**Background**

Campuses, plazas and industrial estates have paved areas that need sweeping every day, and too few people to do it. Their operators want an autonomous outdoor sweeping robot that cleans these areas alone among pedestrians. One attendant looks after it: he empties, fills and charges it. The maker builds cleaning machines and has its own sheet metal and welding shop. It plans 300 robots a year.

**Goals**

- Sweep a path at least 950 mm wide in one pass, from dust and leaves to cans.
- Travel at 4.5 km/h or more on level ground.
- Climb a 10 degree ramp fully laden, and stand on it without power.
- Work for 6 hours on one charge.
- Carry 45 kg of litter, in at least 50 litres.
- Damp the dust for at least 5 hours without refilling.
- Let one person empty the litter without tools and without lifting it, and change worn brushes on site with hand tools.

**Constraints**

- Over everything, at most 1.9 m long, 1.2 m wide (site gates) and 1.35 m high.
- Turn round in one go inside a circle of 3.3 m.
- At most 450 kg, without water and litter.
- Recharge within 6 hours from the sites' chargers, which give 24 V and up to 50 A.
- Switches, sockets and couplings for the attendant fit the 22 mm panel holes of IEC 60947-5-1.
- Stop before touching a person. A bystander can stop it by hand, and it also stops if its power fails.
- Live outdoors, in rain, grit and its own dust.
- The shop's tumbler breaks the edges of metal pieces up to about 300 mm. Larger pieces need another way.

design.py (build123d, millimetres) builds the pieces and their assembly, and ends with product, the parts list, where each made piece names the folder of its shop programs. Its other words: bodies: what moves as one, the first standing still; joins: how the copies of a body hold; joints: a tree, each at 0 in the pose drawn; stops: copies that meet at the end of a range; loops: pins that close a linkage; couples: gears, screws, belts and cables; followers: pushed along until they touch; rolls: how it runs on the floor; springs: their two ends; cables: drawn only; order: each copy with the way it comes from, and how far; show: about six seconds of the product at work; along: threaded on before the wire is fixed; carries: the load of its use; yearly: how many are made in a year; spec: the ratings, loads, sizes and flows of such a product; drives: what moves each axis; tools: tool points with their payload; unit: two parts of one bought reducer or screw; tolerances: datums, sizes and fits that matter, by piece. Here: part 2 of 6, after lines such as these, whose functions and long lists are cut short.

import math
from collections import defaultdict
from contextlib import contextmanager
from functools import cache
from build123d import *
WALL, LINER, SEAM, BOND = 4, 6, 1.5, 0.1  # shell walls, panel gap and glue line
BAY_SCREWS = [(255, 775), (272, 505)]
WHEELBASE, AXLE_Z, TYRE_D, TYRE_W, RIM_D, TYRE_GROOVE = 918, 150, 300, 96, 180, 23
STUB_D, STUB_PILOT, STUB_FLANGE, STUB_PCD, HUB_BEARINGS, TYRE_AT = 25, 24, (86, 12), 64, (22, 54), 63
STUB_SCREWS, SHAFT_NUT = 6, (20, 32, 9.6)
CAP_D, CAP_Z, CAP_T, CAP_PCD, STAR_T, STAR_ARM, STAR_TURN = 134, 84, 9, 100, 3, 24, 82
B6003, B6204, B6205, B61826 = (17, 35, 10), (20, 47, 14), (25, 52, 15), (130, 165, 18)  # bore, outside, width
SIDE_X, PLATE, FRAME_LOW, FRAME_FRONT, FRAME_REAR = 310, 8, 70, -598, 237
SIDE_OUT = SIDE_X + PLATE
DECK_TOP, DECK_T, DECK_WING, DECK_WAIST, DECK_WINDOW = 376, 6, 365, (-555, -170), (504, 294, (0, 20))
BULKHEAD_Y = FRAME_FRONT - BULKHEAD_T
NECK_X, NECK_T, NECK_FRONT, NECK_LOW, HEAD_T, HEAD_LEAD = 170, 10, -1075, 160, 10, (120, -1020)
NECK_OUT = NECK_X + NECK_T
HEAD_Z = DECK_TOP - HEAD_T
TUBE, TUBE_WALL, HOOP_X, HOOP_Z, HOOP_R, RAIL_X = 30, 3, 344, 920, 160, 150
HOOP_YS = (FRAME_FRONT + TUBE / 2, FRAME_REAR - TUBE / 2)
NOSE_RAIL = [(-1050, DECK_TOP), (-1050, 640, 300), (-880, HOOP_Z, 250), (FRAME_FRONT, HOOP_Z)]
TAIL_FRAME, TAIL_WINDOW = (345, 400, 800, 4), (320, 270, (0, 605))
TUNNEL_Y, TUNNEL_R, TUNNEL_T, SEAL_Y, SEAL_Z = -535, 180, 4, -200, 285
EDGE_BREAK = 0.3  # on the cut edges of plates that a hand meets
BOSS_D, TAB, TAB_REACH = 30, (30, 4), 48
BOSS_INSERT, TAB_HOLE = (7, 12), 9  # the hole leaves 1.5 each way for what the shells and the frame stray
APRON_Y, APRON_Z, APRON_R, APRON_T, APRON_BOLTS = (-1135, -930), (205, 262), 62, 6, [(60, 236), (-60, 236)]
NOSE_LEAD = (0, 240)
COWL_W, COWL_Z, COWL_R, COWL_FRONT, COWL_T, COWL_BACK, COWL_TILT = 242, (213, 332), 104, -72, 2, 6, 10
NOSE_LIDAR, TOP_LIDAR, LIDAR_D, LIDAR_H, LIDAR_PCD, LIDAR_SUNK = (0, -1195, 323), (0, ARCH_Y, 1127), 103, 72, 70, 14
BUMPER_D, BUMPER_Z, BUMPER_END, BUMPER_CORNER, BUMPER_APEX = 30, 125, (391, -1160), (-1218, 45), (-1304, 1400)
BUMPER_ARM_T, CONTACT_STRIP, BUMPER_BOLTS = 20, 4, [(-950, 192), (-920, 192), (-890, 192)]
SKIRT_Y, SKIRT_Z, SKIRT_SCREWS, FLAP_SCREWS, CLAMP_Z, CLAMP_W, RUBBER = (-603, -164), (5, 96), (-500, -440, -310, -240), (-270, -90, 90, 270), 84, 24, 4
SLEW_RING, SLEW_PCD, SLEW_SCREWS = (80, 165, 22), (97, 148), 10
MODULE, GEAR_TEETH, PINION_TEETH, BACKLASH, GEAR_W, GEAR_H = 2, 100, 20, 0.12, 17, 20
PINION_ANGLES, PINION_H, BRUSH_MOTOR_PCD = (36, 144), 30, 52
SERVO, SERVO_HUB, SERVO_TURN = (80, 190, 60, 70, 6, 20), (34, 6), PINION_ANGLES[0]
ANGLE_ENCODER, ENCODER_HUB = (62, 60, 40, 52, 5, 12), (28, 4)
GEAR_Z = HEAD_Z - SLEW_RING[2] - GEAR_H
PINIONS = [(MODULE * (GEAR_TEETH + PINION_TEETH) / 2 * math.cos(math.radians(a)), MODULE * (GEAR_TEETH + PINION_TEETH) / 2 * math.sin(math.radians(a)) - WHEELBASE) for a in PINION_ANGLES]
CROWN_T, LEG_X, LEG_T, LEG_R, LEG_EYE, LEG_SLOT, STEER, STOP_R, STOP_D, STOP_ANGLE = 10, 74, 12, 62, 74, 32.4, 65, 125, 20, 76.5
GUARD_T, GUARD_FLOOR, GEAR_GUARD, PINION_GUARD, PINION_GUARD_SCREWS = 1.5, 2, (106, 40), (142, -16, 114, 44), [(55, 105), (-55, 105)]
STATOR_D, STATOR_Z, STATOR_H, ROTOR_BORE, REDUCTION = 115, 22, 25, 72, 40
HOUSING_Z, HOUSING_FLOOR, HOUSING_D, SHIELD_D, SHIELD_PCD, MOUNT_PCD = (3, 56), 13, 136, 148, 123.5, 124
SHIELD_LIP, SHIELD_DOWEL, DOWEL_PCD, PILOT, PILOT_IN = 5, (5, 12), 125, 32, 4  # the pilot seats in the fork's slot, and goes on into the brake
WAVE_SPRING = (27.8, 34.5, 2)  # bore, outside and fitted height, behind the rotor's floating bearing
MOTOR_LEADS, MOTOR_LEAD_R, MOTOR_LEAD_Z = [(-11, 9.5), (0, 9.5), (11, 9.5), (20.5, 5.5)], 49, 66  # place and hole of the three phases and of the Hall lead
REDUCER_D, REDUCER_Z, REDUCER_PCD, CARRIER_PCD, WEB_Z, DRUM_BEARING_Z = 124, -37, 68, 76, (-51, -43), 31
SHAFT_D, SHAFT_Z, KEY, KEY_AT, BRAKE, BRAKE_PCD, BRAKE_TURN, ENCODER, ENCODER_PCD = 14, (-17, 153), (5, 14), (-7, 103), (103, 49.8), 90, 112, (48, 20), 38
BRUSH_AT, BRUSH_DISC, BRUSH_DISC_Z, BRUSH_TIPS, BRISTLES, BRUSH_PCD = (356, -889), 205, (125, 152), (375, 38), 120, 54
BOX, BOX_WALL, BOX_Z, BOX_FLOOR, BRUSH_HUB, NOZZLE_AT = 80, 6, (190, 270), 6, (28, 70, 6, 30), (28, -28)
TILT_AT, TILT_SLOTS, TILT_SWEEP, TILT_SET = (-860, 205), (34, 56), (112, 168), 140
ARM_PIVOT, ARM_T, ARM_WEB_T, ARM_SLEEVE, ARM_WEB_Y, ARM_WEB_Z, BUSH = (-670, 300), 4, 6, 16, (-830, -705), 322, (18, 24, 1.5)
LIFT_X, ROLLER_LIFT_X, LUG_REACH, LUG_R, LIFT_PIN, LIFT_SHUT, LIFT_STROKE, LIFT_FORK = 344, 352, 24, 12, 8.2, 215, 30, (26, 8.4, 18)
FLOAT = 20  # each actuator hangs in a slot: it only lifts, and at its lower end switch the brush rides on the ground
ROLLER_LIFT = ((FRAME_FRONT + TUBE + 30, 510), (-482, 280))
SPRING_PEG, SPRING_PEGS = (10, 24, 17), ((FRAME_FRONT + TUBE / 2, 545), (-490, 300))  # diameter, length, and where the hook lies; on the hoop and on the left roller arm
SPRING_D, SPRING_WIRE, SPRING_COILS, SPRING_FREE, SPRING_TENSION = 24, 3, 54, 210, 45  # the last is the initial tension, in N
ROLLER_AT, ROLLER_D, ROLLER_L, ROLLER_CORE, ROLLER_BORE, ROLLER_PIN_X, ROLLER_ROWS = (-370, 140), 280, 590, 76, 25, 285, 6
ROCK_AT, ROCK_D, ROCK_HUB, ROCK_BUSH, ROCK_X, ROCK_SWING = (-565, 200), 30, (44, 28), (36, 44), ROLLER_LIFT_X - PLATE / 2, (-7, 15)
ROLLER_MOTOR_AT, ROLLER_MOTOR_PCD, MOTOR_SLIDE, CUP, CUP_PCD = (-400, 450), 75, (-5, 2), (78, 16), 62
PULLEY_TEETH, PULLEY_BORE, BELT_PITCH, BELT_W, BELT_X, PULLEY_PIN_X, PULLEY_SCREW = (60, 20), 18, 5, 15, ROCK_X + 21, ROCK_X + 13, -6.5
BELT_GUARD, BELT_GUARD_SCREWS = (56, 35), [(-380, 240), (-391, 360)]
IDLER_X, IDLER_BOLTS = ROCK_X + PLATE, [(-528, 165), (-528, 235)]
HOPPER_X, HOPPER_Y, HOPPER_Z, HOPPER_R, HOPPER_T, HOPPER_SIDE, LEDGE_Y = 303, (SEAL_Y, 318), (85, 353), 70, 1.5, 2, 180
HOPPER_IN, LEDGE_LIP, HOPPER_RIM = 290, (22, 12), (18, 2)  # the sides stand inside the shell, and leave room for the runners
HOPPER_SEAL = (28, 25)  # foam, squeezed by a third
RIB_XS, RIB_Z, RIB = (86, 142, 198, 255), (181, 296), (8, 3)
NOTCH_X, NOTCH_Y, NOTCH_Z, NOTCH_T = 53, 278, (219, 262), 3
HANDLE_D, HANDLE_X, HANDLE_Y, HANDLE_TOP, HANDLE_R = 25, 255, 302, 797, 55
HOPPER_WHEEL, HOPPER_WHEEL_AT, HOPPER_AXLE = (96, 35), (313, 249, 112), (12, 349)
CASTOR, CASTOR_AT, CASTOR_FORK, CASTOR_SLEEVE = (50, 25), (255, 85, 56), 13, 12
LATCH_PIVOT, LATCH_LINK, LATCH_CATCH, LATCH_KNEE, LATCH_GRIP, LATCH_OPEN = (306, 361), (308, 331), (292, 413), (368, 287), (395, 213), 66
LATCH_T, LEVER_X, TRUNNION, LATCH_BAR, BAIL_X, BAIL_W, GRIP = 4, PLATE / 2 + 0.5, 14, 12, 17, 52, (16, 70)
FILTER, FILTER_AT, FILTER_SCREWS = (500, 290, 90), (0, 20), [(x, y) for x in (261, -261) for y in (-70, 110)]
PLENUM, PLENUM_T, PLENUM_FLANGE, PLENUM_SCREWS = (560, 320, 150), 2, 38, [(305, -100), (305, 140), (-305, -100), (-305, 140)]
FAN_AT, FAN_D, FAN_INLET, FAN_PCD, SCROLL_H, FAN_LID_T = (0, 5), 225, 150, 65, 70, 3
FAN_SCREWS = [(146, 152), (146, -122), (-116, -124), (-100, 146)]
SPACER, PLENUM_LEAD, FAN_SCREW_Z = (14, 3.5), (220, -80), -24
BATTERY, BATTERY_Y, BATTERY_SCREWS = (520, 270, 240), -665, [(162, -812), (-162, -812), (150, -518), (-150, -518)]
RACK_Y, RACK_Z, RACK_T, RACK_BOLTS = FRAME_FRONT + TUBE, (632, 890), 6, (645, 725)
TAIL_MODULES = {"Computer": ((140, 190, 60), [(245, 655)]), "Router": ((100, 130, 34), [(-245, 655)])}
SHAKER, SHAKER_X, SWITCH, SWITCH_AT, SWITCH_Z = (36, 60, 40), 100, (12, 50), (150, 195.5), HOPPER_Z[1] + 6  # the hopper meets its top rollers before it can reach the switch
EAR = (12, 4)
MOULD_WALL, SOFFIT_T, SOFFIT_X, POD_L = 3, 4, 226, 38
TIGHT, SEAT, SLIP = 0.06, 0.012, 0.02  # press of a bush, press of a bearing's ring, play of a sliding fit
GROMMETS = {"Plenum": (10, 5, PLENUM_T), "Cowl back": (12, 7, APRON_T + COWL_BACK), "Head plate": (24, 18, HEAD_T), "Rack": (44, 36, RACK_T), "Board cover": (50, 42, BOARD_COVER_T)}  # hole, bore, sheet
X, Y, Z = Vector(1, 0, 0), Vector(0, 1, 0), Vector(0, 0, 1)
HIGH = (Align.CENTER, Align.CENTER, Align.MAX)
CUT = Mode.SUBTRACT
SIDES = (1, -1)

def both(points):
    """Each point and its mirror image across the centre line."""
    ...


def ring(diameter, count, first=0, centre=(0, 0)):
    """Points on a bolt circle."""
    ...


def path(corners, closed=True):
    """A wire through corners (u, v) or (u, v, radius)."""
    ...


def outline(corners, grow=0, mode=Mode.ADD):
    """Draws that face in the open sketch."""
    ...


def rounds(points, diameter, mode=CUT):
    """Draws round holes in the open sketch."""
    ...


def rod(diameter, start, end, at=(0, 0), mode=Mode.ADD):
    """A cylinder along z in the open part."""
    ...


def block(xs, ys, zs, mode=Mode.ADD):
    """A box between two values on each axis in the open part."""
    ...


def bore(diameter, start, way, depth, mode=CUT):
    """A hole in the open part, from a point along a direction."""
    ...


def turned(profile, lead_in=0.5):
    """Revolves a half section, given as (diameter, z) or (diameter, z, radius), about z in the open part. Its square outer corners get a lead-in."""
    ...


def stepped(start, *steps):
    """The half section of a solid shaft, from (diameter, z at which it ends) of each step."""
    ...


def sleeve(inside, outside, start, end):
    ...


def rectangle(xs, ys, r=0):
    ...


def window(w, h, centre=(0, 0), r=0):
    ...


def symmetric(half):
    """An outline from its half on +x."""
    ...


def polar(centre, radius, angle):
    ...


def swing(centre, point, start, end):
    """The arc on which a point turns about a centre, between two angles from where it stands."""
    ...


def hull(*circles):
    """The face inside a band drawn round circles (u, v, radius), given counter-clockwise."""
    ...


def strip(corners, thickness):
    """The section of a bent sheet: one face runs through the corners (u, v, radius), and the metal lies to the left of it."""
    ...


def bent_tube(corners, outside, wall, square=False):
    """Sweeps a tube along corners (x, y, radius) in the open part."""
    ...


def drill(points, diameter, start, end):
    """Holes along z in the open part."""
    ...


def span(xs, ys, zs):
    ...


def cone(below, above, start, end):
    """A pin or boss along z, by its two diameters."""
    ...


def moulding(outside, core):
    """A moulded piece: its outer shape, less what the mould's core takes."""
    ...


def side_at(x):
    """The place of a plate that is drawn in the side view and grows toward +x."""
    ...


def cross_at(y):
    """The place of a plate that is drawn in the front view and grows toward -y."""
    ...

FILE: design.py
def make_neck_plate():
    with BuildPart() as plate:
        with BuildSketch():
            outline([(BULKHEAD_Y, NECK_LOW), (-975, NECK_LOW, 15), (-975, 275, 20), (NECK_FRONT, 335, 15), (NECK_FRONT, HEAD_Z), (BULKHEAD_Y, HEAD_Z)])
            outline(rectangle((-830, -670), (215, 315), 30), mode=CUT)
            rounds(BUMPER_BOLTS, 10)
            rounds([polar((-WHEELBASE, AXLE_Z), BRAKE_PCD / 2, BRAKE_TURN)], 10)  # for the brake's upper screw and its key
        extrude(amount=NECK_T)
    return plate.part


def make_head_plate():
    """Carries the steering bearing and its servo"""
    with BuildPart() as plate:
        with BuildSketch():
            outline(symmetric([(NECK_OUT, NECK_FRONT, 5), (NECK_OUT, BULKHEAD_Y)]))
            rounds([(0, -WHEELBASE)], 126)
            rounds(ring(SLEW_PCD[1], SLEW_SCREWS, 18, (0, -WHEELBASE)), 5)
            for at, turn, (_, _, pilot, pcd, screw, _) in zip(PINIONS, (SERVO_TURN, 0), (SERVO, ANGLE_ENCODER)):
                rounds([at], pilot + 0.3)
                rounds(ring(pcd, 4, 45 + turn, at), 1.1 * screw)
            rounds(BATTERY_SCREWS[:2] + [(x, y - WHEELBASE) for x, y in PINION_GUARD_SCREWS], 6)
            rounds([HEAD_LEAD], GROMMETS["Head plate"][0])
        extrude(amount=HEAD_T)
    return plate.part


def make_steering_stop():
    with BuildPart() as pin:
        rod(STOP_D, 0, HEAD_Z - GEAR_Z + CROWN_T)
    return pin.part


def apron_sheet():
    (front, rear), middle = APRON_Y, sum(APRON_Z) / 2
    with BuildPart() as apron:
        extrude(strip([(-NECK_X, rear), (-NECK_X, front, APRON_R), (NECK_X, front, APRON_R), (NECK_X, rear)], APRON_T), (APRON_Z[1] - APRON_Z[0]) / 2, both=True)
        for x, z in APRON_BOLTS:
            bore(6.6, (x, front, z - middle), Y, APRON_T)
        bore(GROMMETS["Cowl back"][0], (0, front, NOSE_LEAD[1] - middle), Y, APRON_T)
    return apron.part


def make_apron():
    """Its upper and lower edges are brushed."""
    with BuildPart() as apron:
        add(apron_sheet())
        chamfer([e for f in apron.faces().filter_by(Axis.Z) for e in f.edges()], EDGE_BREAK)
    return apron.part


HOOP = [(HOOP_X, DECK_TOP), (HOOP_X, HOOP_Z, HOOP_R), (-HOOP_X, HOOP_Z, HOOP_R), (-HOOP_X, DECK_TOP)]


def make_hoop():
    with BuildPart() as hoop:
        bent_tube(HOOP, TUBE, TUBE_WALL, square=True)
        drill(both([(HOOP_X, z) for z in RACK_BOLTS]), 6.6, -TUBE, TUBE)
    return hoop.part


def make_nose_rail():
    with BuildPart() as rail:
        bent_tube(NOSE_RAIL, TUBE, TUBE_WALL, square=True)
    return rail.part


def square_tube(size, wall, length):
    with BuildSketch() as section:
        RectangleRounded(size, size, 2 * wall)
        RectangleRounded(size - 2 * wall, size - 2 * wall, wall, mode=CUT)
    extrude(section.sketch, length)


def make_roof_tie():
    with BuildPart() as tie:
        square_tube(TUBE, TUBE_WALL, HOOP_YS[1] - HOOP_YS[0] - TUBE)
    return tie.part


def make_cross_member():
    with BuildPart() as member:
        square_tube(TUBE, TUBE_WALL, 2 * HOOP_X - TUBE)
    return member.part


def ears(size, at=(0, 0)):
    """The two screws of a unit on the rack."""
    return [(at[0], at[1] + s * (size[1] + EAR[0]) / 2) for s in SIDES]


def make_tail_frame():
    half, low, high, thickness = TAIL_FRAME
    with BuildPart() as plate:
        with BuildSketch():
            outline(symmetric([(half, low, 4), (half, high - 40, 20), (half - 30, high, 20)]))
            outline(window(*TAIL_WINDOW, 20), mode=CUT)
            rounds(both(BAY_SCREWS), 8.7)
            rounds([p for size, spots in TAIL_MODULES.values() for p in ears(size, spots[0])], 4)
        extrude(amount=thickness)
    return plate.part


def make_shell_tab(hole=TAB_HOLE):
    with BuildPart() as tab:
        with BuildSketch():
            outline(symmetric([(TAB[0] / 2, TAB_REACH), (TAB[0] / 2, -7.5 - hole / 2, 8)]))
            rounds([(0, 0)], hole)
        extrude(amount=TAB[1])
    return tab.part


def make_shell_boss(length, mitre=0):
    """Bonded inside a shell; its insert takes the bolt from a tab of the frame, or the hood's ball stud"""
    with BuildPart() as boss:
        rod(BOSS_D, -BOSS_D if mitre else 0, length)
        if mitre:
            split(bisect_by=Plane(Rot(0, -mitre, 0)), keep=Keep.TOP)
        rod(BOSS_INSERT[0], length - BOSS_INSERT[1] - 4, length, mode=CUT)
    return boss.part


def make_ball_stud():
    with BuildPart() as stud:
        shank(6, 8)
        turned([(0, 0), (12, 0), (12, 2), (7, 2), (7, 10), (10, 12, 1), (10, 14, 1), (5, 18), (0, 18)], 0)
    return stud.part


def make_lift_lug():
    with BuildPart() as lug:
        with BuildSketch():
            outline(rectangle((-LUG_REACH, 0), (-LUG_R, LUG_R)))
            Circle(LUG_R)
            rounds([(0, 0)], LIFT_PIN)
        extrude(amount=PLATE / 2, both=True)
    return lug.part


def make_float_lug(ends, root):
    """It stands on the hoop's face at y = root, and its slot runs along the actuator."""
    anchor, pin = map(Vector, ends)
    top = anchor + (anchor - pin).normalized() * FLOAT
    with BuildPart() as lug:
        with BuildSketch():
            add(hull((anchor.X, anchor.Y, LUG_R), (top.X, top.Y, LUG_R)))
            outline([(top.X, top.Y + LUG_R), (root, top.Y + LUG_R), (root, anchor.Y - LUG_R), (anchor.X, anchor.Y - LUG_R)])
            add(hull((anchor.X, anchor.Y, LIFT_PIN / 2), (top.X, top.Y, LIFT_PIN / 2)), mode=CUT)
        extrude(amount=PLATE / 2, both=True)
    return lug.part


def make_spring_peg():
    """Its head keeps the spring's hook on."""
    d, length, _ = SPRING_PEG
    with BuildPart() as peg:
        turned(stepped(-length, (d + 4, 3 - length), (d, 0)))
    return peg.part


def make_arm_ear():
    (y, z) = ARM_PIVOT
    with BuildPart() as ear:
        with BuildSketch():
            outline([(BULKHEAD_Y, z - 38), (BULKHEAD_Y, z + 45), (y - 21, z + 17, 16), (y - 21, z - 17, 16)])
            rounds([ARM_PIVOT], BUSH[0])
        extrude(amount=PLATE)
    return ear.part


# ---------------------------------------------------------------- bumper, lidar cowl, skirts
BUMPER = [BUMPER_END, (BUMPER_END[0], *BUMPER_CORNER), (0, *BUMPER_APEX), (-BUMPER_END[0], *BUMPER_CORNER), (-BUMPER_END[0], BUMPER_END[1])]


def make_bumper():
    with BuildPart() as bumper:
        bent_tube(BUMPER, BUMPER_D, TUBE_WALL)
    return bumper.part


def make_contact_strip():
    """The rubber switching edge on the bumper's outer side."""
    start = Plane(origin=BUMPER_END, x_dir=X, z_dir=-Y)
    with BuildPart() as edge:
        with BuildSketch(start) as section:
            rounds([(CONTACT_STRIP, 0)], BUMPER_D, Mode.ADD)
            Circle(BUMPER_D / 2 + BOND, mode=CUT)
            outline(rectangle((-BUMPER_D, CONTACT_STRIP + 1), (-BUMPER_D, BUMPER_D)), mode=CUT)
        sweep(section.sketch, path(BUMPER, closed=False))
    return edge.part


def make_bumper_plug():
    with BuildPart() as plug:
        turned(stepped(-14, (BUMPER_D - 2 * TUBE_WALL + TIGHT, 0), (BUMPER_D, 3)))
    return plug.part


def make_bumper_arm():
    apex, radius = BUMPER_APEX
    centre = apex + radius / math.cos(math.atan((BUMPER_CORNER[0] - apex) / BUMPER_END[0]))
    y, z, top = centre - math.sqrt(radius ** 2 - (NECK_OUT + BUMPER_ARM_T) ** 2), BUMPER_Z, BUMPER_BOLTS[0][1]
    with BuildPart() as arm:
        with BuildSketch():
            outline([(y + 6, z - 10), (-985, z - 10, 30), (-956, top - 15, 10), (-872, top - 15, 8), (-872, top + 15, 8), (-970, top + 15, 22), (-1000, z + 10, 14), (y + 6, z + 10)])
            rounds([(y, z)], BUMPER_D + 0.6)
            rounds(BUMPER_BOLTS, 11)
        extrude(amount=BUMPER_ARM_T)
    return arm.part


COWL = Pos(NOSE_LIDAR) * Rot(COWL_TILT, 0, 0)


def make_cowl_wall():
    with BuildPart() as wall:
        half = COWL_W / 2
        outside = Shell.extrude(path([(-half, 80), (-half, COWL_FRONT, COWL_R), (half, COWL_FRONT, COWL_R), (half, 80)], closed=False), Z * -150)
        room = COWL.inverse() * Solid.make_box(300, 200, 200, Plane(origin=(-150, APRON_Y[0] - COWL_BACK - 200, COWL_Z[0])))
        add(Solid.thicken(Shell((outside & room).faces()), -COWL_T))
    return wall.part


def make_cowl_back():
    with BuildPart() as plate:
        with BuildSketch():
            outline(rectangle((-COWL_W / 2, COWL_W / 2), COWL_Z, 1))
            rounds(APRON_BOLTS, 6)
            rounds([NOSE_LEAD], GROMMETS["Cowl back"][0])
        extrude(amount=COWL_BACK)
    return plate.part


def cowl_sketch(rear):
    outline(symmetric([(COWL_W / 2 - COWL_T, COWL_FRONT + COWL_T, COWL_R - COWL_T), (COWL_W / 2 - COWL_T, rear)]))


def make_cowl_top():
    with BuildPart() as plate:
        with BuildSketch():
            cowl_sketch(53.5)
            rounds([(0, 0)], LIDAR_D + 2)
            outline(rectangle((-25, 25), (0, 60)), mode=CUT)
        extrude(amount=COWL_T)
    return plate.part


def make_cowl_floor():
    with BuildPart() as plate:
        with BuildSketch():
            cowl_sketch(50)
            rounds(ring(LIDAR_PCD, 4, 45), 4.5)
            rounds([(0, 0)], 16)
        extrude(amount=DECK_T)
    return plate.part


def wear_slots(points):
    """Upright slots in the open sketch, by which worn rubber is let down."""
    with Locations(*points):
        SlotOverall(14, 6.6, rotation=90, mode=CUT)


def make_skirt():
    with BuildPart() as skirt:
        with BuildSketch():
            outline(rectangle(SKIRT_Y, SKIRT_Z, 2))
            wear_slots([(y, CLAMP_Z) for y in SKIRT_SCREWS])
        extrude(amount=RUBBER)
    return skirt.part


def make_skirt_clamp():
    with BuildPart() as clamp:
        with BuildSketch():
            outline(rectangle((SKIRT_SCREWS[0] - 35, SKIRT_SCREWS[-1] + 35), (CLAMP_Z - CLAMP_W / 2, CLAMP_Z + CLAMP_W / 2), 3))
            rounds([(y, CLAMP_Z) for y in SKIRT_SCREWS], 6.6)
        extrude(amount=2)
    return clamp.part


def flap_sketch(drop):
    outline(rectangle((-SIDE_X + 2, SIDE_X - 2), (-drop, CLAMP_W / 2), 2))
    wear_slots([(x, 0) for x in FLAP_SCREWS])


def make_front_flap():
    with BuildPart() as flap:
        with BuildSketch():
            flap_sketch(CLAMP_Z - 12)
            for k in range(-4, 5):  # slits let cans and stones pass
                outline(window(4, 80, (60 * k, -65), 1.9), mode=CUT)
        extrude(amount=RUBBER)
    return flap.part


def make_rear_flap():
    with BuildPart() as flap:
        with BuildSketch():
            flap_sketch(50)
        extrude(amount=RUBBER)
    return flap.part


def make_flap_clamp():
    with BuildPart() as clamp:
        with BuildSketch():
            outline(window(2 * SIDE_X - 4, CLAMP_W, r=3))
            rounds([(x, 0) for x in FLAP_SCREWS], 6.6)
        extrude(amount=2)
    return clamp.part


# ---------------------------------------------------------------- wheels
def make_tyre():
    """Solid rubber."""
    w, d = TYRE_W / 2, TYRE_D
    rings = [(RIM_D + BOND, w - 8), (192, w - 8), (196, w - 2, 1), (212, w - 2, 1), (216, w - 4), (220, w - 4), (224, w, 1), (244, w, 1), (247, w - 2), (251, w - 2), (254, w, 1), (268, w, 1), (271, w - 2), (d, w - 2, 12)]
    half = rings + [(d, TYRE_GROOVE + 2), (d - 8, TYRE_GROOVE + 1.5), (d - 8, TYRE_GROOVE - 1.5), (d, TYRE_GROOVE - 2)]
    with BuildPart() as tyre:
        turned(half + [(p[0], -p[1], *p[2:]) for p in reversed(half)], 0)
    return tyre.part


def make_stub_axle():
    end = HUB_BEARINGS[1] + B6205[2]
    with BuildPart() as axle:
        turned(stepped(-PLATE, (STUB_PILOT - 0.05, 0), STUB_FLANGE, (32, HUB_BEARINGS[0]), (STUB_D - SLIP, end - 2.5), (SHAFT_NUT[0], end + 12)))
        drill(ring(STUB_PCD, STUB_SCREWS, 30), 9, 0, STUB_FLANGE[1])
    return axle.part


def make_rear_hub():
    (a, b), seat, width = HUB_BEARINGS, B6205[1] - SEAT, B6205[2]
    with BuildPart() as hub:
        turned([(seat, a), (RIM_D, a), (RIM_D, CAP_Z + 16), (CAP_D + 22, CAP_Z + 16), (CAP_D + 1, CAP_Z + 6), (CAP_D + 1, CAP_Z), (seat, CAP_Z), (seat, b), (46, b), (46, a + width), (seat, a + width)])
    return hub.part


def make_bearing_spacer():
    with BuildPart() as spacer:
        turned(sleeve(STUB_D + 0.2, 32, HUB_BEARINGS[0] + B6205[2], HUB_BEARINGS[1]))
    return spacer.part


def hub_cap_mould():
    face, magnets = CAP_T - 2, ring(CAP_PCD, 3, STAR_TURN)  # they hold it to the steel hub
    with BuildPart(mode=Mode.PRIVATE) as outside:
        turned([(0, 0), (CAP_D, 0), (CAP_D - 0.5, CAP_T + 3, 0.5), (CAP_D - 6.7, CAP_T + 3, 0.5), (CAP_D - 7, face), (0, face)], 0)
    hollow = cone(CAP_D - 6, CAP_D - 6.3, 0, face - MOULD_WALL).cut(*[Pos(p) * cone(12.8, 13, 0, face) for p in magnets])
    return outside.part, span((-90, 90), (-90, 90), (-30, 0)).fuse(hollow, *[Pos(p) * cone(8.1, 8.1, 0, face - MOULD_WALL) for p in magnets])


def make_hub_cap():
    return moulding(*hub_cap_mould())


def make_hub_star():
    """Three bright bars that curve from arm to arm."""
    reach = CAP_D / 2 - 4.5
    with BuildPart() as star:
        with BuildSketch():
            Circle(reach)
            with PolarLocations(88, 3, STAR_TURN + 60):
                Circle(88 - STAR_ARM, mode=CUT)
            with PolarLocations(26, 3, STAR_TURN):
                SlotOverall(32, 4, mode=CUT)
        extrude(amount=STAR_T)
    return star.part


# ---------------------------------------------------------------- steering
def make_slew_outer():
    with BuildPart() as race:
        turned(sleeve(122.6, SLEW_RING[1], 0, SLEW_RING[2]))
        drill(ring(SLEW_PCD[1], SLEW_SCREWS, 18), 5.5, 0, SLEW_RING[2])
        drill(ring(SLEW_PCD[1], SLEW_SCREWS, 18), 9.5, 0, 5.4)
    return race.part


def make_slew_inner():
    with BuildPart() as race:
        turned(sleeve(SLEW_RING[0], 122, 0, SLEW_RING[2]))
        drill(ring(SLEW_PCD[0], SLEW_SCREWS), 5, 0, SLEW_RING[2])
    return race.part

def tooth_gaps(teeth, height):
    """Cuts involute teeth into the open part, the first on +x."""
    pitch, pressure = MODULE * teeth / 2, math.radians(20)
    base, root, tip = pitch * math.cos(pressure), pitch - 1.25 * MODULE, pitch + MODULE + 0.3
    involute = lambda r: math.tan(math.acos(base / r)) - math.acos(base / r)
    half = lambda r: (math.pi * MODULE / 2 + BACKLASH) / (2 * pitch) - involute(pitch) + involute(max(r, base))
    low = max(base, root + 0.38 * MODULE)
    flank = [Vector(r * math.cos(half(r)), r * math.sin(half(r))) for r in (low + (tip - low) * (k / 5) ** 1.5 for k in range(6))]
    foot = Vector(root * math.cos(half(low) * 0.45), root * math.sin(half(low) * 0.45))
    side = [Edge.make_spline(flank), Edge.make_tangent_arc(flank[0], flank[0] - flank[1], foot)]
    across = [Edge.make_line(p, (p.X, -p.Y)) for p in (foot, flank[-1])]
    gap = Solid.extrude(Face(Wire(side + across + [e.mirror(Plane.XZ) for e in side])), Z * height)
    add([gap.rotate(Axis.Z, 360 * (k + 0.5) / teeth) for k in range(teeth)], mode=CUT)


def make_gear_blank():
    tip = MODULE * (GEAR_TEETH + 2)
    with BuildPart() as blank:
        turned([(56, 0), (tip, 0), (tip, GEAR_W), (120, GEAR_W), (120, GEAR_H), (SLEW_RING[0] - 0.04, GEAR_H), (SLEW_RING[0] - 0.04, GEAR_H + 4), (56, GEAR_H + 4)])
        drill(ring(SLEW_PCD[0], SLEW_SCREWS), 5.5, 0, GEAR_H)
    return blank.part


def make_steering_gear():
    with BuildPart() as gear:
        add(make_gear_blank())
        tooth_gaps(GEAR_TEETH, GEAR_W)
    return gear.part


def keyway(bore_d, width, start, end):
    """A hub's keyway to DIN 6885, on +x."""
    block((0, bore_d / 2 + 0.45 * width), (-width / 2, width / 2), (start, end), CUT)


def make_pinion_blank(shaft, hub):
    tip = MODULE * (PINION_TEETH + 2)
    with BuildPart() as blank:
        turned([(shaft, 0), (tip, 0), (tip, GEAR_W), (hub, GEAR_W), (hub, PINION_H), (shaft, PINION_H)])
        bore(5, (0, 0, PINION_H - 6), Y, hub)
    return blank.part


def make_pinion(shaft, hub, key):
    with BuildPart() as pinion:
        add(make_pinion_blank(shaft, hub))
        tooth_gaps(PINION_TEETH, GEAR_W)
        keyway(shaft, key, 0, PINION_H)
    return pinion.part


def make_fork_crown():
    with BuildPart() as crown:
        with BuildSketch():
            outline(symmetric([(12, -STOP_R - 10, 4), (12, -LEG_R - 4, 10), (LEG_X + LEG_T, -LEG_R - 4, 3), (LEG_X + LEG_T, LEG_R + 4, 3)]))
            rounds(ring(SLEW_PCD[0], SLEW_SCREWS), 5.5)
        extrude(amount=CROWN_T)
    return crown.part


def make_fork_leg():
    with BuildPart() as leg:
        with BuildSketch():
            outline(rectangle((-LEG_R, LEG_R), (0, GEAR_Z - CROWN_T - AXLE_Z)))
            Circle(LEG_EYE)
            with Locations((0, -LEG_R)):
                SlotCenterToCenter(2 * LEG_R, LEG_SLOT, rotation=90, mode=CUT)
            rounds(ring(MOUNT_PCD, 4, 45), 9)
            rounds(ring(BRAKE_PCD, 3, BRAKE_TURN), 5)
            outline([(0, 26 - LEG_EYE), (-26, -LEG_EYE), (26, -LEG_EYE)], mode=CUT)  # lead-in
            rounds([(LEG_R - 12, z) for z in (106, 150)], 9)  # for the tie round the motor's leads
        extrude(amount=LEG_T)
    return leg.part


def make_gear_guard():
    """Keeps grit and fingers from the front of the steering gear."""
    r, height = GEAR_GUARD
    with BuildPart() as band:
        extrude(strip([(r, 15), (r, -r, r - 1), (-r, -r, r - 1), (-r, 15)], GUARD_T), height, dir=Z)
    return band.part


def make_pinion_guard():
    x, front, rear, height = PINION_GUARD
    with BuildPart() as band:
        extrude(strip([(-x, front), (-x, rear, 25), (x, rear, 25), (x, front)], GUARD_T), height - 0.5, dir=Z)
    return band.part


def make_pinion_guard_floor():
    x, front, rear, _ = PINION_GUARD
    with BuildPart() as floor:
        with BuildSketch():
            outline(symmetric([(x + GUARD_T, front), (x + GUARD_T, rear + GUARD_T, 25 + GUARD_T)]))
            Circle(GEAR_GUARD[0] + 3, mode=CUT)
            rounds(PINION_GUARD_SCREWS, 6.6)
        extrude(amount=GUARD_FLOOR)
    return floor.part


def make_spacer(length):
    with BuildPart() as spacer:
        turned(sleeve(SPACER[0] - 2 * SPACER[1], SPACER[0], 0, length), 0)
    return spacer.part


# ---------------------------------------------------------------- the drive in the front wheel
def make_motor_housing():
    """The standing ring of the wheel's bearing slips on, which leaves room for the housing to grow warm."""
    (low, high), seat, collar = HOUSING_Z, STATOR_D + 0.05, DRUM_BEARING_Z + B61826[2]
    with BuildPart() as housing:
        turned([(30, low), (B61826[0] - 1, low), (B61826[0] - 1, DRUM_BEARING_Z - 3), (B61826[0] - 2 * SLIP, DRUM_BEARING_Z - 1), (B61826[0] - 2 * SLIP, collar), (HOUSING_D, collar), (HOUSING_D, high), (seat, high), (seat, STATOR_Z),
                (STATOR_D - 4, STATOR_Z), (STATOR_D - 4, HOUSING_FLOOR), (B6003[1] - SEAT, HOUSING_FLOOR), (B6003[1] - SEAT, low + 2), (30, low + 2)])
        drill(ring(REDUCER_PCD, 6), 6.6, low, HOUSING_FLOOR)
        drill(ring(SHIELD_PCD, 6), 4, high - 14, high)
        drill(ring(DOWEL_PCD, 3, 30), SHIELD_DOWEL[0], high - SHIELD_DOWEL[1] / 2, high)
    return housing.part


def make_end_shield():
    """Three dowels take the housing's torque; their holes are reamed through shield and housing together, and the two stay a pair. The rotor's bearing slides in its seat, against a wave spring. The motor's leads are potted in at the rim, and leave between tyre and fork leg."""
    low, lip, seat, end = HOUSING_Z[1], HOUSING_D + 2 * SLIP, B6003[1] + SLIP, LEG_X + LEG_T + PILOT_IN
    shoulder = low + B6003[2] + WAVE_SPRING[2]
    with BuildPart() as shield:
        turned([(lip, low - SHIELD_LIP), (SHIELD_D, low - SHIELD_LIP), (SHIELD_D, LEG_X), (PILOT - 2 * SLIP, LEG_X), (PILOT - 2 * SLIP, end), (22, end), (22, shoulder), (seat, shoulder), (seat, low), (lip, low)])
        drill(ring(SHIELD_PCD, 6), 4.5, low, LEG_X)
        with Locations(*[(*p, LEG_X) for p in ring(SHIELD_PCD, 6)]):
            Cone(2.25, 4.6, 2.35, align=HIGH, mode=CUT)
        drill(ring(DOWEL_PCD, 3, 30), SHIELD_DOWEL[0], low, LEG_X)
        drill(ring(MOUNT_PCD, 4, 45), 8, low, LEG_X)
        for x, d in MOTOR_LEADS:
            drill([(x, MOTOR_LEAD_R)], d, low, MOTOR_LEAD_Z + 1)
            bore(d, (x, MOTOR_LEAD_R - 6, MOTOR_LEAD_Z), Y, 40)
    return shield.part


def key_seat(diameter, width, length, z):
    """A shaft's keyway to DIN 6885, on +x."""
    with BuildSketch(Plane.YZ.offset(diameter / 2 - 0.6 * width)) as seat:
        with Locations((0, z)):
            SlotOverall(length, width, rotation=90)
    extrude(seat.sketch, width, mode=CUT)


def make_rotor_shaft():
    top, low = STATOR_Z + STATOR_H, HOUSING_Z[0]
    with BuildPart() as shaft:
        turned(stepped(SHAFT_Z[0], (SHAFT_D - SLIP, low), (B6003[0] + SEAT, low + 2 + B6003[2]), (22, STATOR_Z - 2), (ROTOR_BORE + 4, STATOR_Z), (ROTOR_BORE - 0.03, top), (22, HOUSING_Z[1]), (B6003[0] + SEAT, HOUSING_Z[1] + B6003[2]), (SHAFT_D - SLIP, SHAFT_Z[1])))
        for z in KEY_AT:
            key_seat(SHAFT_D, *KEY, z)
    return shaft.part


def make_wheel_drum():
    (low, high), end = WEB_Z, DRUM_BEARING_Z + B61826[2]
    with BuildPart() as drum:
        turned([(B6204[1] - SEAT, low - B6204[2]), (58, low - B6204[2]), (58, low), (RIM_D - 12, low), (RIM_D, low + 6), (RIM_D, end), (B61826[1] - 2 * SEAT, end), (B61826[1] - 2 * SEAT, DRUM_BEARING_Z), (B61826[1] - 7, DRUM_BEARING_Z), (B61826[1] - 7, high), (40, high), (40, low), (B6204[1] - SEAT, low)])
        drill(ring(CARRIER_PCD, 6), 9, low, high)
    return drum.part


def make_axle_pin():
    """It slides in its bearing: pushed in by 1.5 the wheel enters the fork, and the nut draws it out against the leg."""
    seat = WEB_Z[0] - B6204[2]
    with BuildPart() as pin:
        turned(stepped(-LEG_X - LEG_T - 27, (16, -LEG_X - LEG_T + 1), (PILOT, -LEG_X), (44, 4 - LEG_X), (26, seat - 1.5), (B6204[0] - SLIP, WEB_Z[0])))
    return pin.part


def make_stator():
    with BuildPart() as stator:
        turned([(87, STATOR_Z - 6.5), (109, STATOR_Z - 6.5), (109, STATOR_Z), (STATOR_D, STATOR_Z), (STATOR_D, STATOR_Z + STATOR_H), (109, STATOR_Z + STATOR_H), (109, STATOR_Z + STATOR_H + 6.5), (87, STATOR_Z + STATOR_H + 6.5)])
    return stator.part


def make_rotor():
    with BuildPart() as rotor:
        turned(sleeve(ROTOR_BORE, 85.8, STATOR_Z, STATOR_Z + STATOR_H))
    return rotor.part


def make_reducer_case():
    top = HOUSING_Z[0]
    with BuildPart() as case:
        turned([(96.4, REDUCER_Z), (REDUCER_D, REDUCER_Z), (REDUCER_D, top), (29.96, top), (29.96, top + 1.5), (24.4, top + 1.5), (24.4, -14.8), (96.4, -14.8)])
        drill(ring(REDUCER_PCD, 6), 6, top - 14, top)
    return case.part


def make_reducer_sun():
    with BuildPart() as sun:
        turned(sleeve(SHAFT_D, 24, -21, HOUSING_Z[0] - 0.5))
        keyway(SHAFT_D, KEY[0], -21, HOUSING_Z[0])
    return sun.part


def make_reducer_carrier():
    with BuildPart() as carrier:
        turned(stepped(WEB_Z[1] - 3, (39.96, WEB_Z[1]), (96, -15)))
        rod(24.4, -21.3, -15, mode=CUT)
        drill(ring(CARRIER_PCD, 6), 8, WEB_Z[1], WEB_Z[1] + 15)
    return carrier.part


def make_brake_body():
    with BuildPart() as body:
        turned([(PILOT, 0), (BRAKE[0], 0), (BRAKE[0], BRAKE[1]), (18, BRAKE[1]), (18, 27.4), (31, 27.4), (31, PILOT_IN + 0.5), (PILOT, PILOT_IN + 0.5)])
        block((-BRAKE[0] / 2 - 38, 2 - BRAKE[0] / 2), (-7, 7), (40, 45))  # the hand release, by which a dead machine is freed to be pushed
        drill(ring(BRAKE_PCD, 3, BRAKE_TURN), 5.5, 0, BRAKE[1])
        drill(ring(ENCODER_PCD, 2), 3, BRAKE[1] - 8, BRAKE[1])
    return body.part


def make_brake_hub():
    with BuildPart() as hub:
        turned(sleeve(SHAFT_D, 30, 7, 27))
        keyway(SHAFT_D, KEY[0], 7, 27)
    return hub.part


def make_encoder_body():
    with BuildPart() as body:
        turned([(0, ENCODER[1] - 1.5), (24.4, ENCODER[1] - 1.5), (24.4, 0), (ENCODER[0], 0), (ENCODER[0], ENCODER[1]), (0, ENCODER[1])])
        drill(ring(ENCODER_PCD, 2), 3.4, 0, ENCODER[1])
    return body.part


def make_encoder_hub():
    with BuildPart() as hub:
        turned(sleeve(SHAFT_D - SLIP, 24, 3, 17))
    return hub.part


# ---------------------------------------------------------------- motors, by their mounting face: the shaft points to -z
def make_motor(diameter, length, pilot, pcd, thread, shaft):
    with BuildPart() as case:
        turned([(shaft + 0.4, -2), (pilot, -2), (pilot, 0), (diameter, 0), (diameter, 0.35 * length), (diameter - 3, 0.35 * length), (diameter - 3, length, 4), (0, length), (0, 20.2), (shaft + 0.4, 20.2)])
        drill(ring(pcd, 4, 45), thread, 0, 14)
    return case.part


def make_motor_shaft(diameter, length, key):
    with BuildPart() as shaft:
        turned(stepped(-length, (diameter - 0.02, 20)))
        if key:
            block((0, diameter / 2 + 0.4 * key), (-key / 2 + 0.02, key / 2 - 0.02), (2 - length, 18 - length))
    return shaft.part


def lift_fork(way, more=0):
    """An actuator's slotted end about its pin; its shank leaves along way * z."""
    d, slot, depth = LIFT_FORK
    turned(stepped(-LUG_R * way, (d, (30 + more) * way)), 1)
    block((-slot / 2, slot / 2), (-d, d), (-d * way, (depth + more) * way), CUT)
    for s in SIDES:
        block((s * 11, s * d), (-d, d), (-d * way, (depth + more) * way), CUT)
    bore(LIFT_PIN, (-d, 0, 0), X, 2 * d)


def make_lift_case():
    with BuildPart() as case:
        lift_fork(1, FLOAT)
        with BuildSketch(Plane.XY.offset(20 + FLOAT)):
            add(hull((0, 0, 19), (0, 40, 19)))
        extrude(amount=32)
        rod(36, 52 + FLOAT, LIFT_SHUT - 32)
        rod(36, 52 + FLOAT, 150, (0, 40))
        rod(26.4, LIFT_SHUT - 110, LIFT_SHUT - 100 + LIFT_STROKE, mode=CUT)
        rod(20.2, LIFT_SHUT - 100, LIFT_SHUT, mode=CUT)
    return case.part


def make_lift_rod():
    with BuildPart() as ram:
        lift_fork(-1)
        rod(20, -100, -30)
        rod(26, -110, -100)
    return ram.part


# ---------------------------------------------------------------- side brushes
def make_side_brush():
    (low, high), (tips, floor) = BRUSH_DISC_Z, BRUSH_TIPS
    root, lean = Vector(BRUSH_DISC / 2 - 7, 0, low + 4), Vector(tips / 2 - BRUSH_DISC / 2 + 5, 0, floor - low - 2)
    ends = [Plane(origin=root + lean * k, x_dir=Y, z_dir=lean).location * path(window(w, 5)) for k, w in ((0, 4.2), (1, 6.6))]
    with BuildPart() as brush:
        turned([(0, low), (BRUSH_DISC, low, 2), (BRUSH_DISC, high - 4, 8), (BRUSH_HUB[1] + 20, high), (0, high)], 0)
        tuft = Solid.make_loft(ends, ruled=True)
        add([tuft.rotate(Axis.Z, 360 * k / BRISTLES) for k in range(BRISTLES)])
        drill(ring(BRUSH_PCD, 3), 6, high - 14, high)
    return brush.part


def make_brush_hub():
    shank, flange, thick, length = BRUSH_HUB
    with BuildPart() as hub:
        turned([(SHAFT_D, 0), (flange, 0), (flange, thick), (shank, thick), (shank, length), (SHAFT_D, length)])
        drill(ring(BRUSH_PCD, 3), 6.6, 0, thick)
        bore(5, (0, 0, length - 8), Y, shank)
        keyway(SHAFT_D, KEY[0], 0, length)
    return hub.part


TILT_SCREWS = [TILT_AT, *(polar(TILT_AT, r, TILT_SET) for r in TILT_SLOTS)]


def make_brush_box():
    with BuildPart() as box:
        square_tube(BOX, BOX_WALL, BOX_Z[1] - BOX_Z[0])
        for y, z in TILT_SCREWS:
            bore(6, (-BOX, y - BRUSH_AT[1], z - BOX_Z[0]), X, 2 * BOX)
    return box.part


def make_brush_box_floor():
    with BuildPart() as floor:
        with BuildSketch():
            RectangleRounded(BOX, BOX, 2 * BOX_WALL)
            rounds([(0, 0)], 32.3)
            rounds(ring(BRUSH_MOTOR_PCD, 4, 45), 5.5)
            rounds([NOZZLE_AT], 6)
        extrude(amount=BOX_FLOOR)
    return floor.part


def make_nozzle():
    """An angled nozzle: its flat fan of mist goes forward over the disc, and falls ahead of the bristles."""
    with BuildPart() as nozzle:
        turned(stepped(-14, (9, 0), (6, BOX_FLOOR), (4.4, 16)))
        bore(6, (0, 0, -9), -Y, 12, Mode.ADD)
        rod(2, -10, 16, mode=CUT)
        bore(1.5, (0, 0, -9), -Y, 12)
    return nozzle.part


def make_brush_arm_cheek():
    (y, z), (front, rear) = ARM_PIVOT, (TILT_AT[0] - 76, TILT_AT[0] + 23)
    with BuildPart() as cheek:
        with BuildSketch():
            outline([(rear, BOX_Z[0] + 1, 5), (rear, 245, 20), (-790, z - 23, 30), (y + 23, z - 23, 22), (y + 23, ARM_WEB_Z + 1, 22), (ARM_WEB_Y[0] - 8, ARM_WEB_Z + 1, 12), (TILT_AT[0] + 4, TILT_AT[1] + 76, 8), (front, TILT_AT[1] + 76, 73), (front, BOX_Z[0] + 1, 4)])
            rounds([TILT_AT], 6.6)
            rounds([ARM_PIVOT], 10.5)
            for r in TILT_SLOTS:
                SlotArc(Edge.make_three_point_arc(*(polar(TILT_AT, r, a) for a in (TILT_SWEEP[0], TILT_SET, TILT_SWEEP[1]))), 6.6, mode=CUT)
        extrude(amount=ARM_T)
    return cheek.part


def make_brush_arm_web():
    with BuildPart() as web:
        with BuildSketch():
            outline(rectangle((-BOX / 2, BOX / 2), ARM_WEB_Y, 1))
        extrude(amount=ARM_WEB_T)
    return web.part


def make_arm_sleeve():
    with BuildPart() as tube:
        turned(sleeve(10.5, ARM_SLEEVE, 0, BOX))
    return tube.part


def make_arm_bush():
    outside, flange, thick = BUSH
    with BuildPart() as bush:
        turned([(ARM_SLEEVE + 0.1, -PLATE), (outside + TIGHT, -PLATE), (outside + TIGHT, 0), (flange, 0), (flange, thick), (ARM_SLEEVE + 0.1, thick)], 0.3)
    return bush.part


# ---------------------------------------------------------------- roller
def make_roller_brush():
    """Six rows of bristles in a V, ends leading, on a plastic core that is slotted for the driving pin."""
    half, count = ROLLER_L / 2, 8
    with BuildPart() as roller:
        turned(sleeve(ROLLER_BORE + 0.3, ROLLER_CORE, -half, half), 1)
        for s in SIDES:
            block((-ROLLER_CORE, ROLLER_CORE), (-4.1, 4.1), (s * (ROLLER_PIN_X - 4.1), s * half), CUT)
        tuft = Solid.make_box(ROLLER_D / 2 - 34.2, 10, ROLLER_L / count - 3, Plane(origin=(34, -5, 1.5 - half)))
        add([Pos(0, 0, k * ROLLER_L / count) * tuft.rotate(Axis.Z, 360 * (row + 0.5) / ROLLER_ROWS - 8 * (abs(k - (count - 1) / 2) - (count - 1) / 2)) for row in range(ROLLER_ROWS) for k in range(count)])
    return roller.part


ROLLER_SEAT, IDLER_SEAT = ROCK_X - B6204[2], IDLER_X - B6204[2]


def make_roller_shaft():
    """Its right end slips through its bearing, so that the brush draws off that way."""
    with BuildPart() as shaft:
        turned(stepped(0.5 - IDLER_X, (B6204[0] - SLIP, -IDLER_SEAT), (ROLLER_BORE, ROLLER_SEAT), (B6204[0] + SEAT, ROCK_X), (PULLEY_BORE - SLIP, BELT_X + BELT_W + 2.5)))
        bore(8, (-ROLLER_BORE, 0, ROLLER_PIN_X), X, 2 * ROLLER_BORE)
        rod(8, -IDLER_X, 20 - IDLER_X, mode=CUT)
        bore(6, (-ROLLER_BORE, 0, PULLEY_PIN_X), X, 2 * ROLLER_BORE)
    return shaft.part


def make_roller_sleeve():
    """Keeps the brush on its pin."""
    with BuildPart() as tube:
        turned(sleeve(ROLLER_BORE + 0.3, 32, 0, IDLER_SEAT - ROLLER_L / 2 - 0.5))
    return tube.part


def make_bearing_cup():
    with BuildPart() as cup:
        turned([(B6204[1] - SEAT, 0), (CUP[0], 0), (CUP[0], -CUP[1]), (40, -CUP[1]), (40, -B6204[2]), (B6204[1] - SEAT, -B6204[2])])
        drill(ring(CUP_PCD, 3, 90), 6, -CUP[1], 0)
    return cup.part


def make_rock_shaft():
    end = ROCK_X + PLATE + ROCK_HUB[1]
    with BuildPart() as shaft:
        turned(stepped(-end, (ROCK_D, end)))
        for s in SIDES:
            bore(8.1, (0, -ROCK_D, s * (end - ROCK_HUB[1] / 2)), Y, 2 * ROCK_D)
    return shaft.part


def make_rock_hub():
    d, length = ROCK_HUB
    with BuildPart() as hub:
        turned(sleeve(ROCK_D + 0.05, d, 0, length))
        bore(8.1, (0, -d, length / 2), Y, 2 * d)
    return hub.part


def make_rock_bush():
    with BuildPart() as bush:
        turned([(ROCK_D + 0.25, -PLATE), (ROCK_BUSH[0] + TIGHT, -PLATE), (ROCK_BUSH[0] + TIGHT, 0), (ROCK_BUSH[1], 0), (ROCK_BUSH[1], ROCK_X - SIDE_OUT - 0.8), (ROCK_D + 0.25, ROCK_X - SIDE_OUT - 0.8)])
    return bush.part


def bearing_eye():
    rounds([ROLLER_AT], 40)
    rounds(ring(CUP_PCD, 3, 90, ROLLER_AT), 6.6)


def make_left_roller_arm():
    """The motor slides in its slots to tension the belt."""
    r = BELT_GUARD[0] + GUARD_T
    with BuildPart() as arm:
        with BuildSketch():
            add(hull((*ROCK_AT, 28), (*ROLLER_AT, r), (*ROLLER_MOTOR_AT, r)))
            rounds([ROCK_AT], ROCK_D + 0.3)
            bearing_eye()
            for spots, width in (([ROLLER_MOTOR_AT], 50.3), (ring(ROLLER_MOTOR_PCD, 4, 45, ROLLER_MOTOR_AT), 6.6)):
                with Locations(*[(y, z + sum(MOTOR_SLIDE) / 2) for y, z in spots]):
                    SlotCenterToCenter(MOTOR_SLIDE[1] - MOTOR_SLIDE[0], width, rotation=90, mode=CUT)
            rounds(BELT_GUARD_SCREWS, 6)
        extrude(amount=PLATE)
    return arm.part


BELT_RUN = Vector(ROLLER_MOTOR_AT) - Vector(ROLLER_AT)


def make_belt_guard():
    """The band round the belt, drawn along the line from the roller to its motor."""
    (r, height), far = BELT_GUARD, BELT_RUN.length + BELT_GUARD[0]
    with BuildPart() as band:
        extrude(strip([(far / 2 + 0.5, r), (far, r, r - 1), (far, -r, r - 1), (-r, -r, r - 1), (-r, r, r - 1), (far / 2 - 0.5, r)], GUARD_T), height - 0.5, dir=Z)
    return band.part


def make_belt_cover():
    with BuildPart() as cover:
        with BuildSketch():
            add(hull(*[(*at, BELT_GUARD[0] + GUARD_T + 0.5) for at in (ROLLER_AT, ROLLER_MOTOR_AT)]))
            rounds(BELT_GUARD_SCREWS, 6.6)
        extrude(amount=GUARD_FLOOR)
    return cover.part


def make_right_roller_arm():
    """A stub that stays in the machine, clear of the roller's way out."""
    with BuildPart() as arm:
        with BuildSketch():
            add(hull((*ROCK_AT, 28), (*IDLER_BOLTS[0], LUG_R), (*ROLLER_LIFT[1], LUG_R)))
            rounds([ROCK_AT], ROCK_D + 0.3)
            rounds(IDLER_BOLTS, 8)
            rounds([ROLLER_LIFT[1]], LIFT_PIN)
        extrude(amount=PLATE)
    return arm.part


def make_idler_plate():
    """It comes off with its bearing through the right hatch, and frees the roller."""
    with BuildPart() as plate:
        with BuildSketch():
            add(hull((*IDLER_BOLTS[0], LUG_R), (*ROLLER_AT, 43), (*IDLER_BOLTS[1], LUG_R)))
            bearing_eye()
            rounds(IDLER_BOLTS, 8.4)
        extrude(amount=PLATE)
    return plate.part


SPRING_LINE = [Vector(x + SPRING_PEG[2], *at) for x, at in zip((HOOP_X + TUBE / 2, ROCK_X + PLATE), SPRING_PEGS)]
SPRING_ENDS = [a - (b - a).normalized() * ((SPRING_PEG[0] + SPRING_WIRE) / 2 + 0.1) for a, b in (SPRING_LINE, SPRING_LINE[::-1])]
SPRING_L = (SPRING_ENDS[1] - SPRING_ENDS[0]).length


def make_roller_spring():
    """A tension spring with an eye at each end. It is drawn as a tube"""
    inside, eye = SPRING_D - 2 * SPRING_WIRE, (SPRING_D - SPRING_WIRE) / 2
    with BuildPart() as spring:
        turned(sleeve(inside, SPRING_D, 0, SPRING_L), 0)
        for z in (eye, SPRING_L - eye):
            bore(inside - 0.1, (0, -SPRING_D, z), Y, 2 * SPRING_D)
    return spring.part


def pulley_d(teeth):
    return teeth * BELT_PITCH / math.pi - 1.14


def make_pulley(teeth, shaft, key, hub):
    d, top = pulley_d(teeth), BELT_W + 3
    with BuildPart() as pulley:
        turned([(shaft, -hub), (27, -hub), (27, -3), (d + 7, -3), (d + 7, -1), (d, -1), (d, top - 2), (d + 7, top - 2), (d + 7, top), (shaft, top)], 0)
        if key:
            keyway(shaft, key, -hub, top)
            bore(4, (0, 0, PULLEY_SCREW), Y, d)
        else:
            bore(6, (-d, 0, PULLEY_PIN_X - BELT_X), X, 2 * d)
    return pulley.part


def make_belt():
    wheels = lambda grow: [(*at, pulley_d(teeth) / 2 + grow) for at, teeth in zip((ROLLER_AT, ROLLER_MOTOR_AT), PULLEY_TEETH)]
    with BuildPart() as belt:
        with BuildSketch():
            add(hull(*wheels(1.7)))
            add(hull(*wheels(0)), mode=CUT)
        extrude(amount=BELT_W)
    return belt.part


# ---------------------------------------------------------------- hopper
HOPPER_OUT, RIM_END = HOPPER_IN + HOPPER_SIDE, LEDGE_Y - LEDGE_LIP[0] - 3


def hopper_sheet():
    """The ledge ends in a lip that is turned down, and slides in under the seal."""
    (front, rear), (low, high), (crest, rise) = HOPPER_Y, HOPPER_Z, RIB
    with BuildPart() as shell:
        extrude(side_at(0) * strip([(front, SEAL_Z), (front, low, 3), (rear, low, HOPPER_R), (rear, high, 3), (LEDGE_Y, high, 3), (LEDGE_Y - LEDGE_LIP[0], high - LEDGE_LIP[1])], HOPPER_T), HOPPER_X, both=True)
        for y, mode in ((rear, Mode.ADD), (rear - HOPPER_T, CUT)):
            with BuildSketch(Plane.XZ.offset(-y - rise)) as crests:
                with Locations(*both([(x, sum(RIB_Z) / 2) for x in RIB_XS])):
                    SlotOverall(RIB_Z[1] - RIB_Z[0] - 2 * rise, crest, rotation=90)
            extrude(crests.sketch, rise, dir=-Y, taper=-45, mode=mode)
        block((-NOTCH_X, NOTCH_X), (NOTCH_Y, rear + 1), (NOTCH_Z[0], high + 1), CUT)
    return shell.part


def make_hopper_shell():
    """The edges that stand out beyond its sides are brushed."""
    with BuildPart() as shell:
        add(hopper_sheet())
        chamfer([e for f in shell.faces().filter_by(Axis.X) if abs(f.center().X) > HOPPER_OUT for e in f.edges()], EDGE_BREAK)
    return shell.part


def make_hopper_side():
    (front, rear), (low, high), (run, drop), t = HOPPER_Y, HOPPER_Z, LEDGE_LIP, HOPPER_T
    with BuildPart() as side:
        with BuildSketch():
            outline([(front + t, low + t, 2), (rear - t, low + t, HOPPER_R - t), (rear - t, high - t, 2), (LEDGE_Y + 1, high - t), (LEDGE_Y - run, high - drop - 2.5), (RIM_END, high - drop - 2.5), (RIM_END, high),
                     (front + 40, high, 20), (front, high - 20, 6), (front, SEAL_Z + 0.5), (front + t, SEAL_Z + 0.5)])
            rounds([HOPPER_WHEEL_AT[1:]], HOPPER_AXLE[0] + 0.2)
        extrude(amount=HOPPER_SIDE)
    return side.part


def make_hopper_rim():
    """A flat along the side's top edge, bent down in front like a ski: it rises onto the seal and presses it"""
    front, high, (width, t) = HOPPER_Y[0], HOPPER_Z[1], HOPPER_RIM
    with BuildPart() as rim:
        extrude(strip([(RIM_END, high), (front + 40, high, 20), (front + 6, high - 17)], t), width, dir=Z)
    return rim.part


def make_hopper_recess():
    with BuildPart() as recess:
        extrude(strip([(HOPPER_Y[1] + 0.8, NOTCH_Z[0] + 2.1), (NOTCH_Y + NOTCH_T, NOTCH_Z[1], NOTCH_T), (NOTCH_Y + NOTCH_T, HOPPER_Z[1])], NOTCH_T), NOTCH_X - HOPPER_T, both=True)
    return recess.part


def make_recess_cheek():
    with BuildPart() as cheek:
        with BuildSketch():
            outline([(HOPPER_Y[1] - 2, NOTCH_Z[0]), (HOPPER_Y[1], NOTCH_Z[0]), (HOPPER_Y[1], HOPPER_Z[1], 3), (NOTCH_Y, HOPPER_Z[1]), (NOTCH_Y, NOTCH_Z[1] - 1.5)])
        extrude(amount=HOPPER_T)
    return cheek.part


def make_hopper_beam():
    """Takes the handle's moment, under the ledge"""
    with BuildPart() as beam:
        square_tube(TUBE, TUBE_WALL, HOPPER_IN - NOTCH_X)
    return beam.part


HANDLE = [(HANDLE_X, HOPPER_Z[1]), *both([(HANDLE_X, HANDLE_TOP - HANDLE_D / 2, HANDLE_R)]), (-HANDLE_X, HOPPER_Z[1])]


def make_hopper_handle():
    with BuildPart() as handle:
        bent_tube(HANDLE, HANDLE_D, HOPPER_T)
    return handle.part


def make_hopper_axle():
    d, half = HOPPER_AXLE
    with BuildPart() as axle:
        turned(stepped(-half - 15, (10, -half), (d, half), (10, half + 15)))
    return axle.part


def make_hopper_wheel():
    (d, w), bore_d = HOPPER_WHEEL, HOPPER_AXLE[0] + 0.3
    with BuildPart() as wheel:
        turned([(bore_d, HOPPER_OUT + 0.5 - HOPPER_WHEEL_AT[0]), (28, HOPPER_OUT + 0.5 - HOPPER_WHEEL_AT[0]), (28, 6), (d - 26, 6), (d - 22, 0), (d, 0, 6), (d, w, 6), (d - 22, w), (d - 26, w - 7), (40, w - 7), (36, w), (bore_d, w)], 0)
    return wheel.part


def make_castor_lug():
    with BuildPart() as lug:
        with BuildSketch():
            outline(symmetric([(12, -12, 10), (24, HOPPER_Z[0] - CASTOR_AT[2])]))
            rounds([(0, 0)], 8.4)
        extrude(amount=LATCH_T)
    return lug.part


def make_castor_wheel():
    with BuildPart() as wheel:
        turned([(CASTOR_SLEEVE + 0.2, -CASTOR[1] / 2), (CASTOR[0], -CASTOR[1] / 2, 4), (CASTOR[0], CASTOR[1] / 2, 4), (CASTOR_SLEEVE + 0.2, CASTOR[1] / 2)])
    return wheel.part


def make_hopper_seal():
    width, thick = HOPPER_SEAL
    with BuildPart() as seal:
        with BuildSketch():
            outline(symmetric([(HOPPER_X - 1, SEAL_Y + 1), (HOPPER_X - 1, FRAME_REAR - 1)]))
            outline(symmetric([(HOPPER_X - 1 - width, SEAL_Y), (HOPPER_X - 1 - width, FRAME_REAR - 1 - width, 10)]), mode=CUT)
        extrude(amount=thick)
    return seal.part


def make_latch_lug():
    """The ends of its notch stop the lever's trunnion, shut 4 past dead centre and open."""
    (y, z), wall = LATCH_PIVOT, NOTCH_Y + NOTCH_T
    with BuildPart() as lug:
        with BuildSketch():
            outline([(wall, z - 47), (y - 8, z - 47, 3), (y + 40, z + 2, 3), (y - 6, z + 12, 9), (wall, HOPPER_Z[1])])
            SlotArc(swing(LATCH_PIVOT, LATCH_LINK, 0, LATCH_OPEN), TRUNNION + 0.04, mode=CUT)
            rounds([LATCH_PIVOT], 6.3)
        extrude(amount=PLATE / 2, both=True)
    return lug.part


def make_latch_lever():
    with BuildPart() as lever:
        with BuildSketch():
            add(hull((*LATCH_PIVOT, 9), (*LATCH_LINK, 12), (*LATCH_KNEE, 11)))
            add(hull((*LATCH_KNEE, 11), (*LATCH_GRIP, 12)))
            rounds([LATCH_PIVOT], 6.3)
            rounds([LATCH_LINK], TRUNNION + 0.4)
            rounds([LATCH_GRIP], GRIP[0] + 0.2)
        extrude(amount=LATCH_T)
    return lever.part


def make_latch_grip():
    with BuildPart() as grip:
        rod(GRIP[0], -GRIP[1] / 2, GRIP[1] / 2)
    return grip.part


def make_bail_bar(diameter, hole):
    """The trunnion and the catch bar. Two long screws between them make the bail, and set its pull; the U-bolt is built up so that it goes into the hook"""
    with BuildPart() as bar:
        turned(stepped(-BAIL_W / 2, (diameter, BAIL_W / 2)))
        for s in SIDES:
            bore(hole, (-diameter, 0, s * BAIL_X), X, 2 * diameter)
    return bar.part


def make_latch_hook():
    """The opening lever lifts the catch bar over the lip, and it falls clear under the hook's arm."""
    (y, z), back = LATCH_CATCH, FRAME_REAR + TAIL_FRAME[3]
    with BuildPart() as hook:
        with BuildSketch():
            outline([(FRAME_REAR, DECK_TOP + 2), (245, DECK_TOP + 2), (y - 32, z - 6, 60), (y - 8, z + 16, 30), (y + 6.5, z + 19, 3), (y + 6.5, z - 1), (y - 3.5, z - 2.5), (y - 16, z - 16, 1), (y + 19, z - 16, 12), (y + 19, z + 28, 14),
                     (y - 12, z + 28, 20), (back + 5, z + 10), (back, z + 10), (back, TAIL_FRAME[1] - 0.5), (FRAME_REAR, TAIL_FRAME[1] - 0.5)])
            rounds([(y + 0.3, z)], LATCH_BAR + 0.9)
        extrude(amount=PLATE / 2, both=True)
    return hook.part

# ---------------------------------------------------------------- air and water
def make_filter():
    w, d, h = FILTER
    with BuildPart() as cartridge:
        block((-w / 2 - 20, w / 2 + 20), (-d / 2 - 12, d / 2 + 12), (0, 4))
        block((-w / 2, w / 2), (-d / 2, d / 2), (0, h))
        with BuildSketch(Plane.XY.offset(h)):
            with GridLocations(20, d / 2 + 10, 24, 2):
                Rectangle(12, d / 2 - 34)
        extrude(amount=8 - h, mode=CUT)
        drill([(x - FILTER_AT[0], y - FILTER_AT[1]) for x, y in FILTER_SCREWS], 6.6, 0, 4)
        drill([(SHAKER_X + x, y) for y, x in ears(SHAKER)], 4, h - 10, h)
    return cartridge.part


def make_plenum():
    w, d, h = PLENUM
    t, x = PLENUM_T, PLENUM[0] / 2
    with BuildPart() as box:
        extrude(cross_at(FILTER_AT[1]) * strip([(-x - PLENUM_FLANGE, 0), (-x + t, 0, 2 * t), (-x + t, h - t, t), (x - t, h - t, t), (x - t, 0, 2 * t), (x + PLENUM_FLANGE, 0)], t), d / 2, both=True)
        drill(PLENUM_SCREWS, 6.6, 0, t)
        drill([FAN_AT], FAN_INLET, h - t, h)
        drill([(FAN_AT[0] + x, FAN_AT[1] + y) for x, y in FAN_SCREWS], 8.7, h - t, h)
        drill([PLENUM_LEAD], GROMMETS["Plenum"][0], h - t, h)
    return box.part


def make_plenum_end():
    with BuildPart() as end:
        with BuildSketch():
            outline(symmetric([(PLENUM[0] / 2 - PLENUM_T, 0), (PLENUM[0] / 2 - PLENUM_T, PLENUM[2] - PLENUM_T, PLENUM_T)]))
        extrude(amount=PLENUM_T)
    return end.part
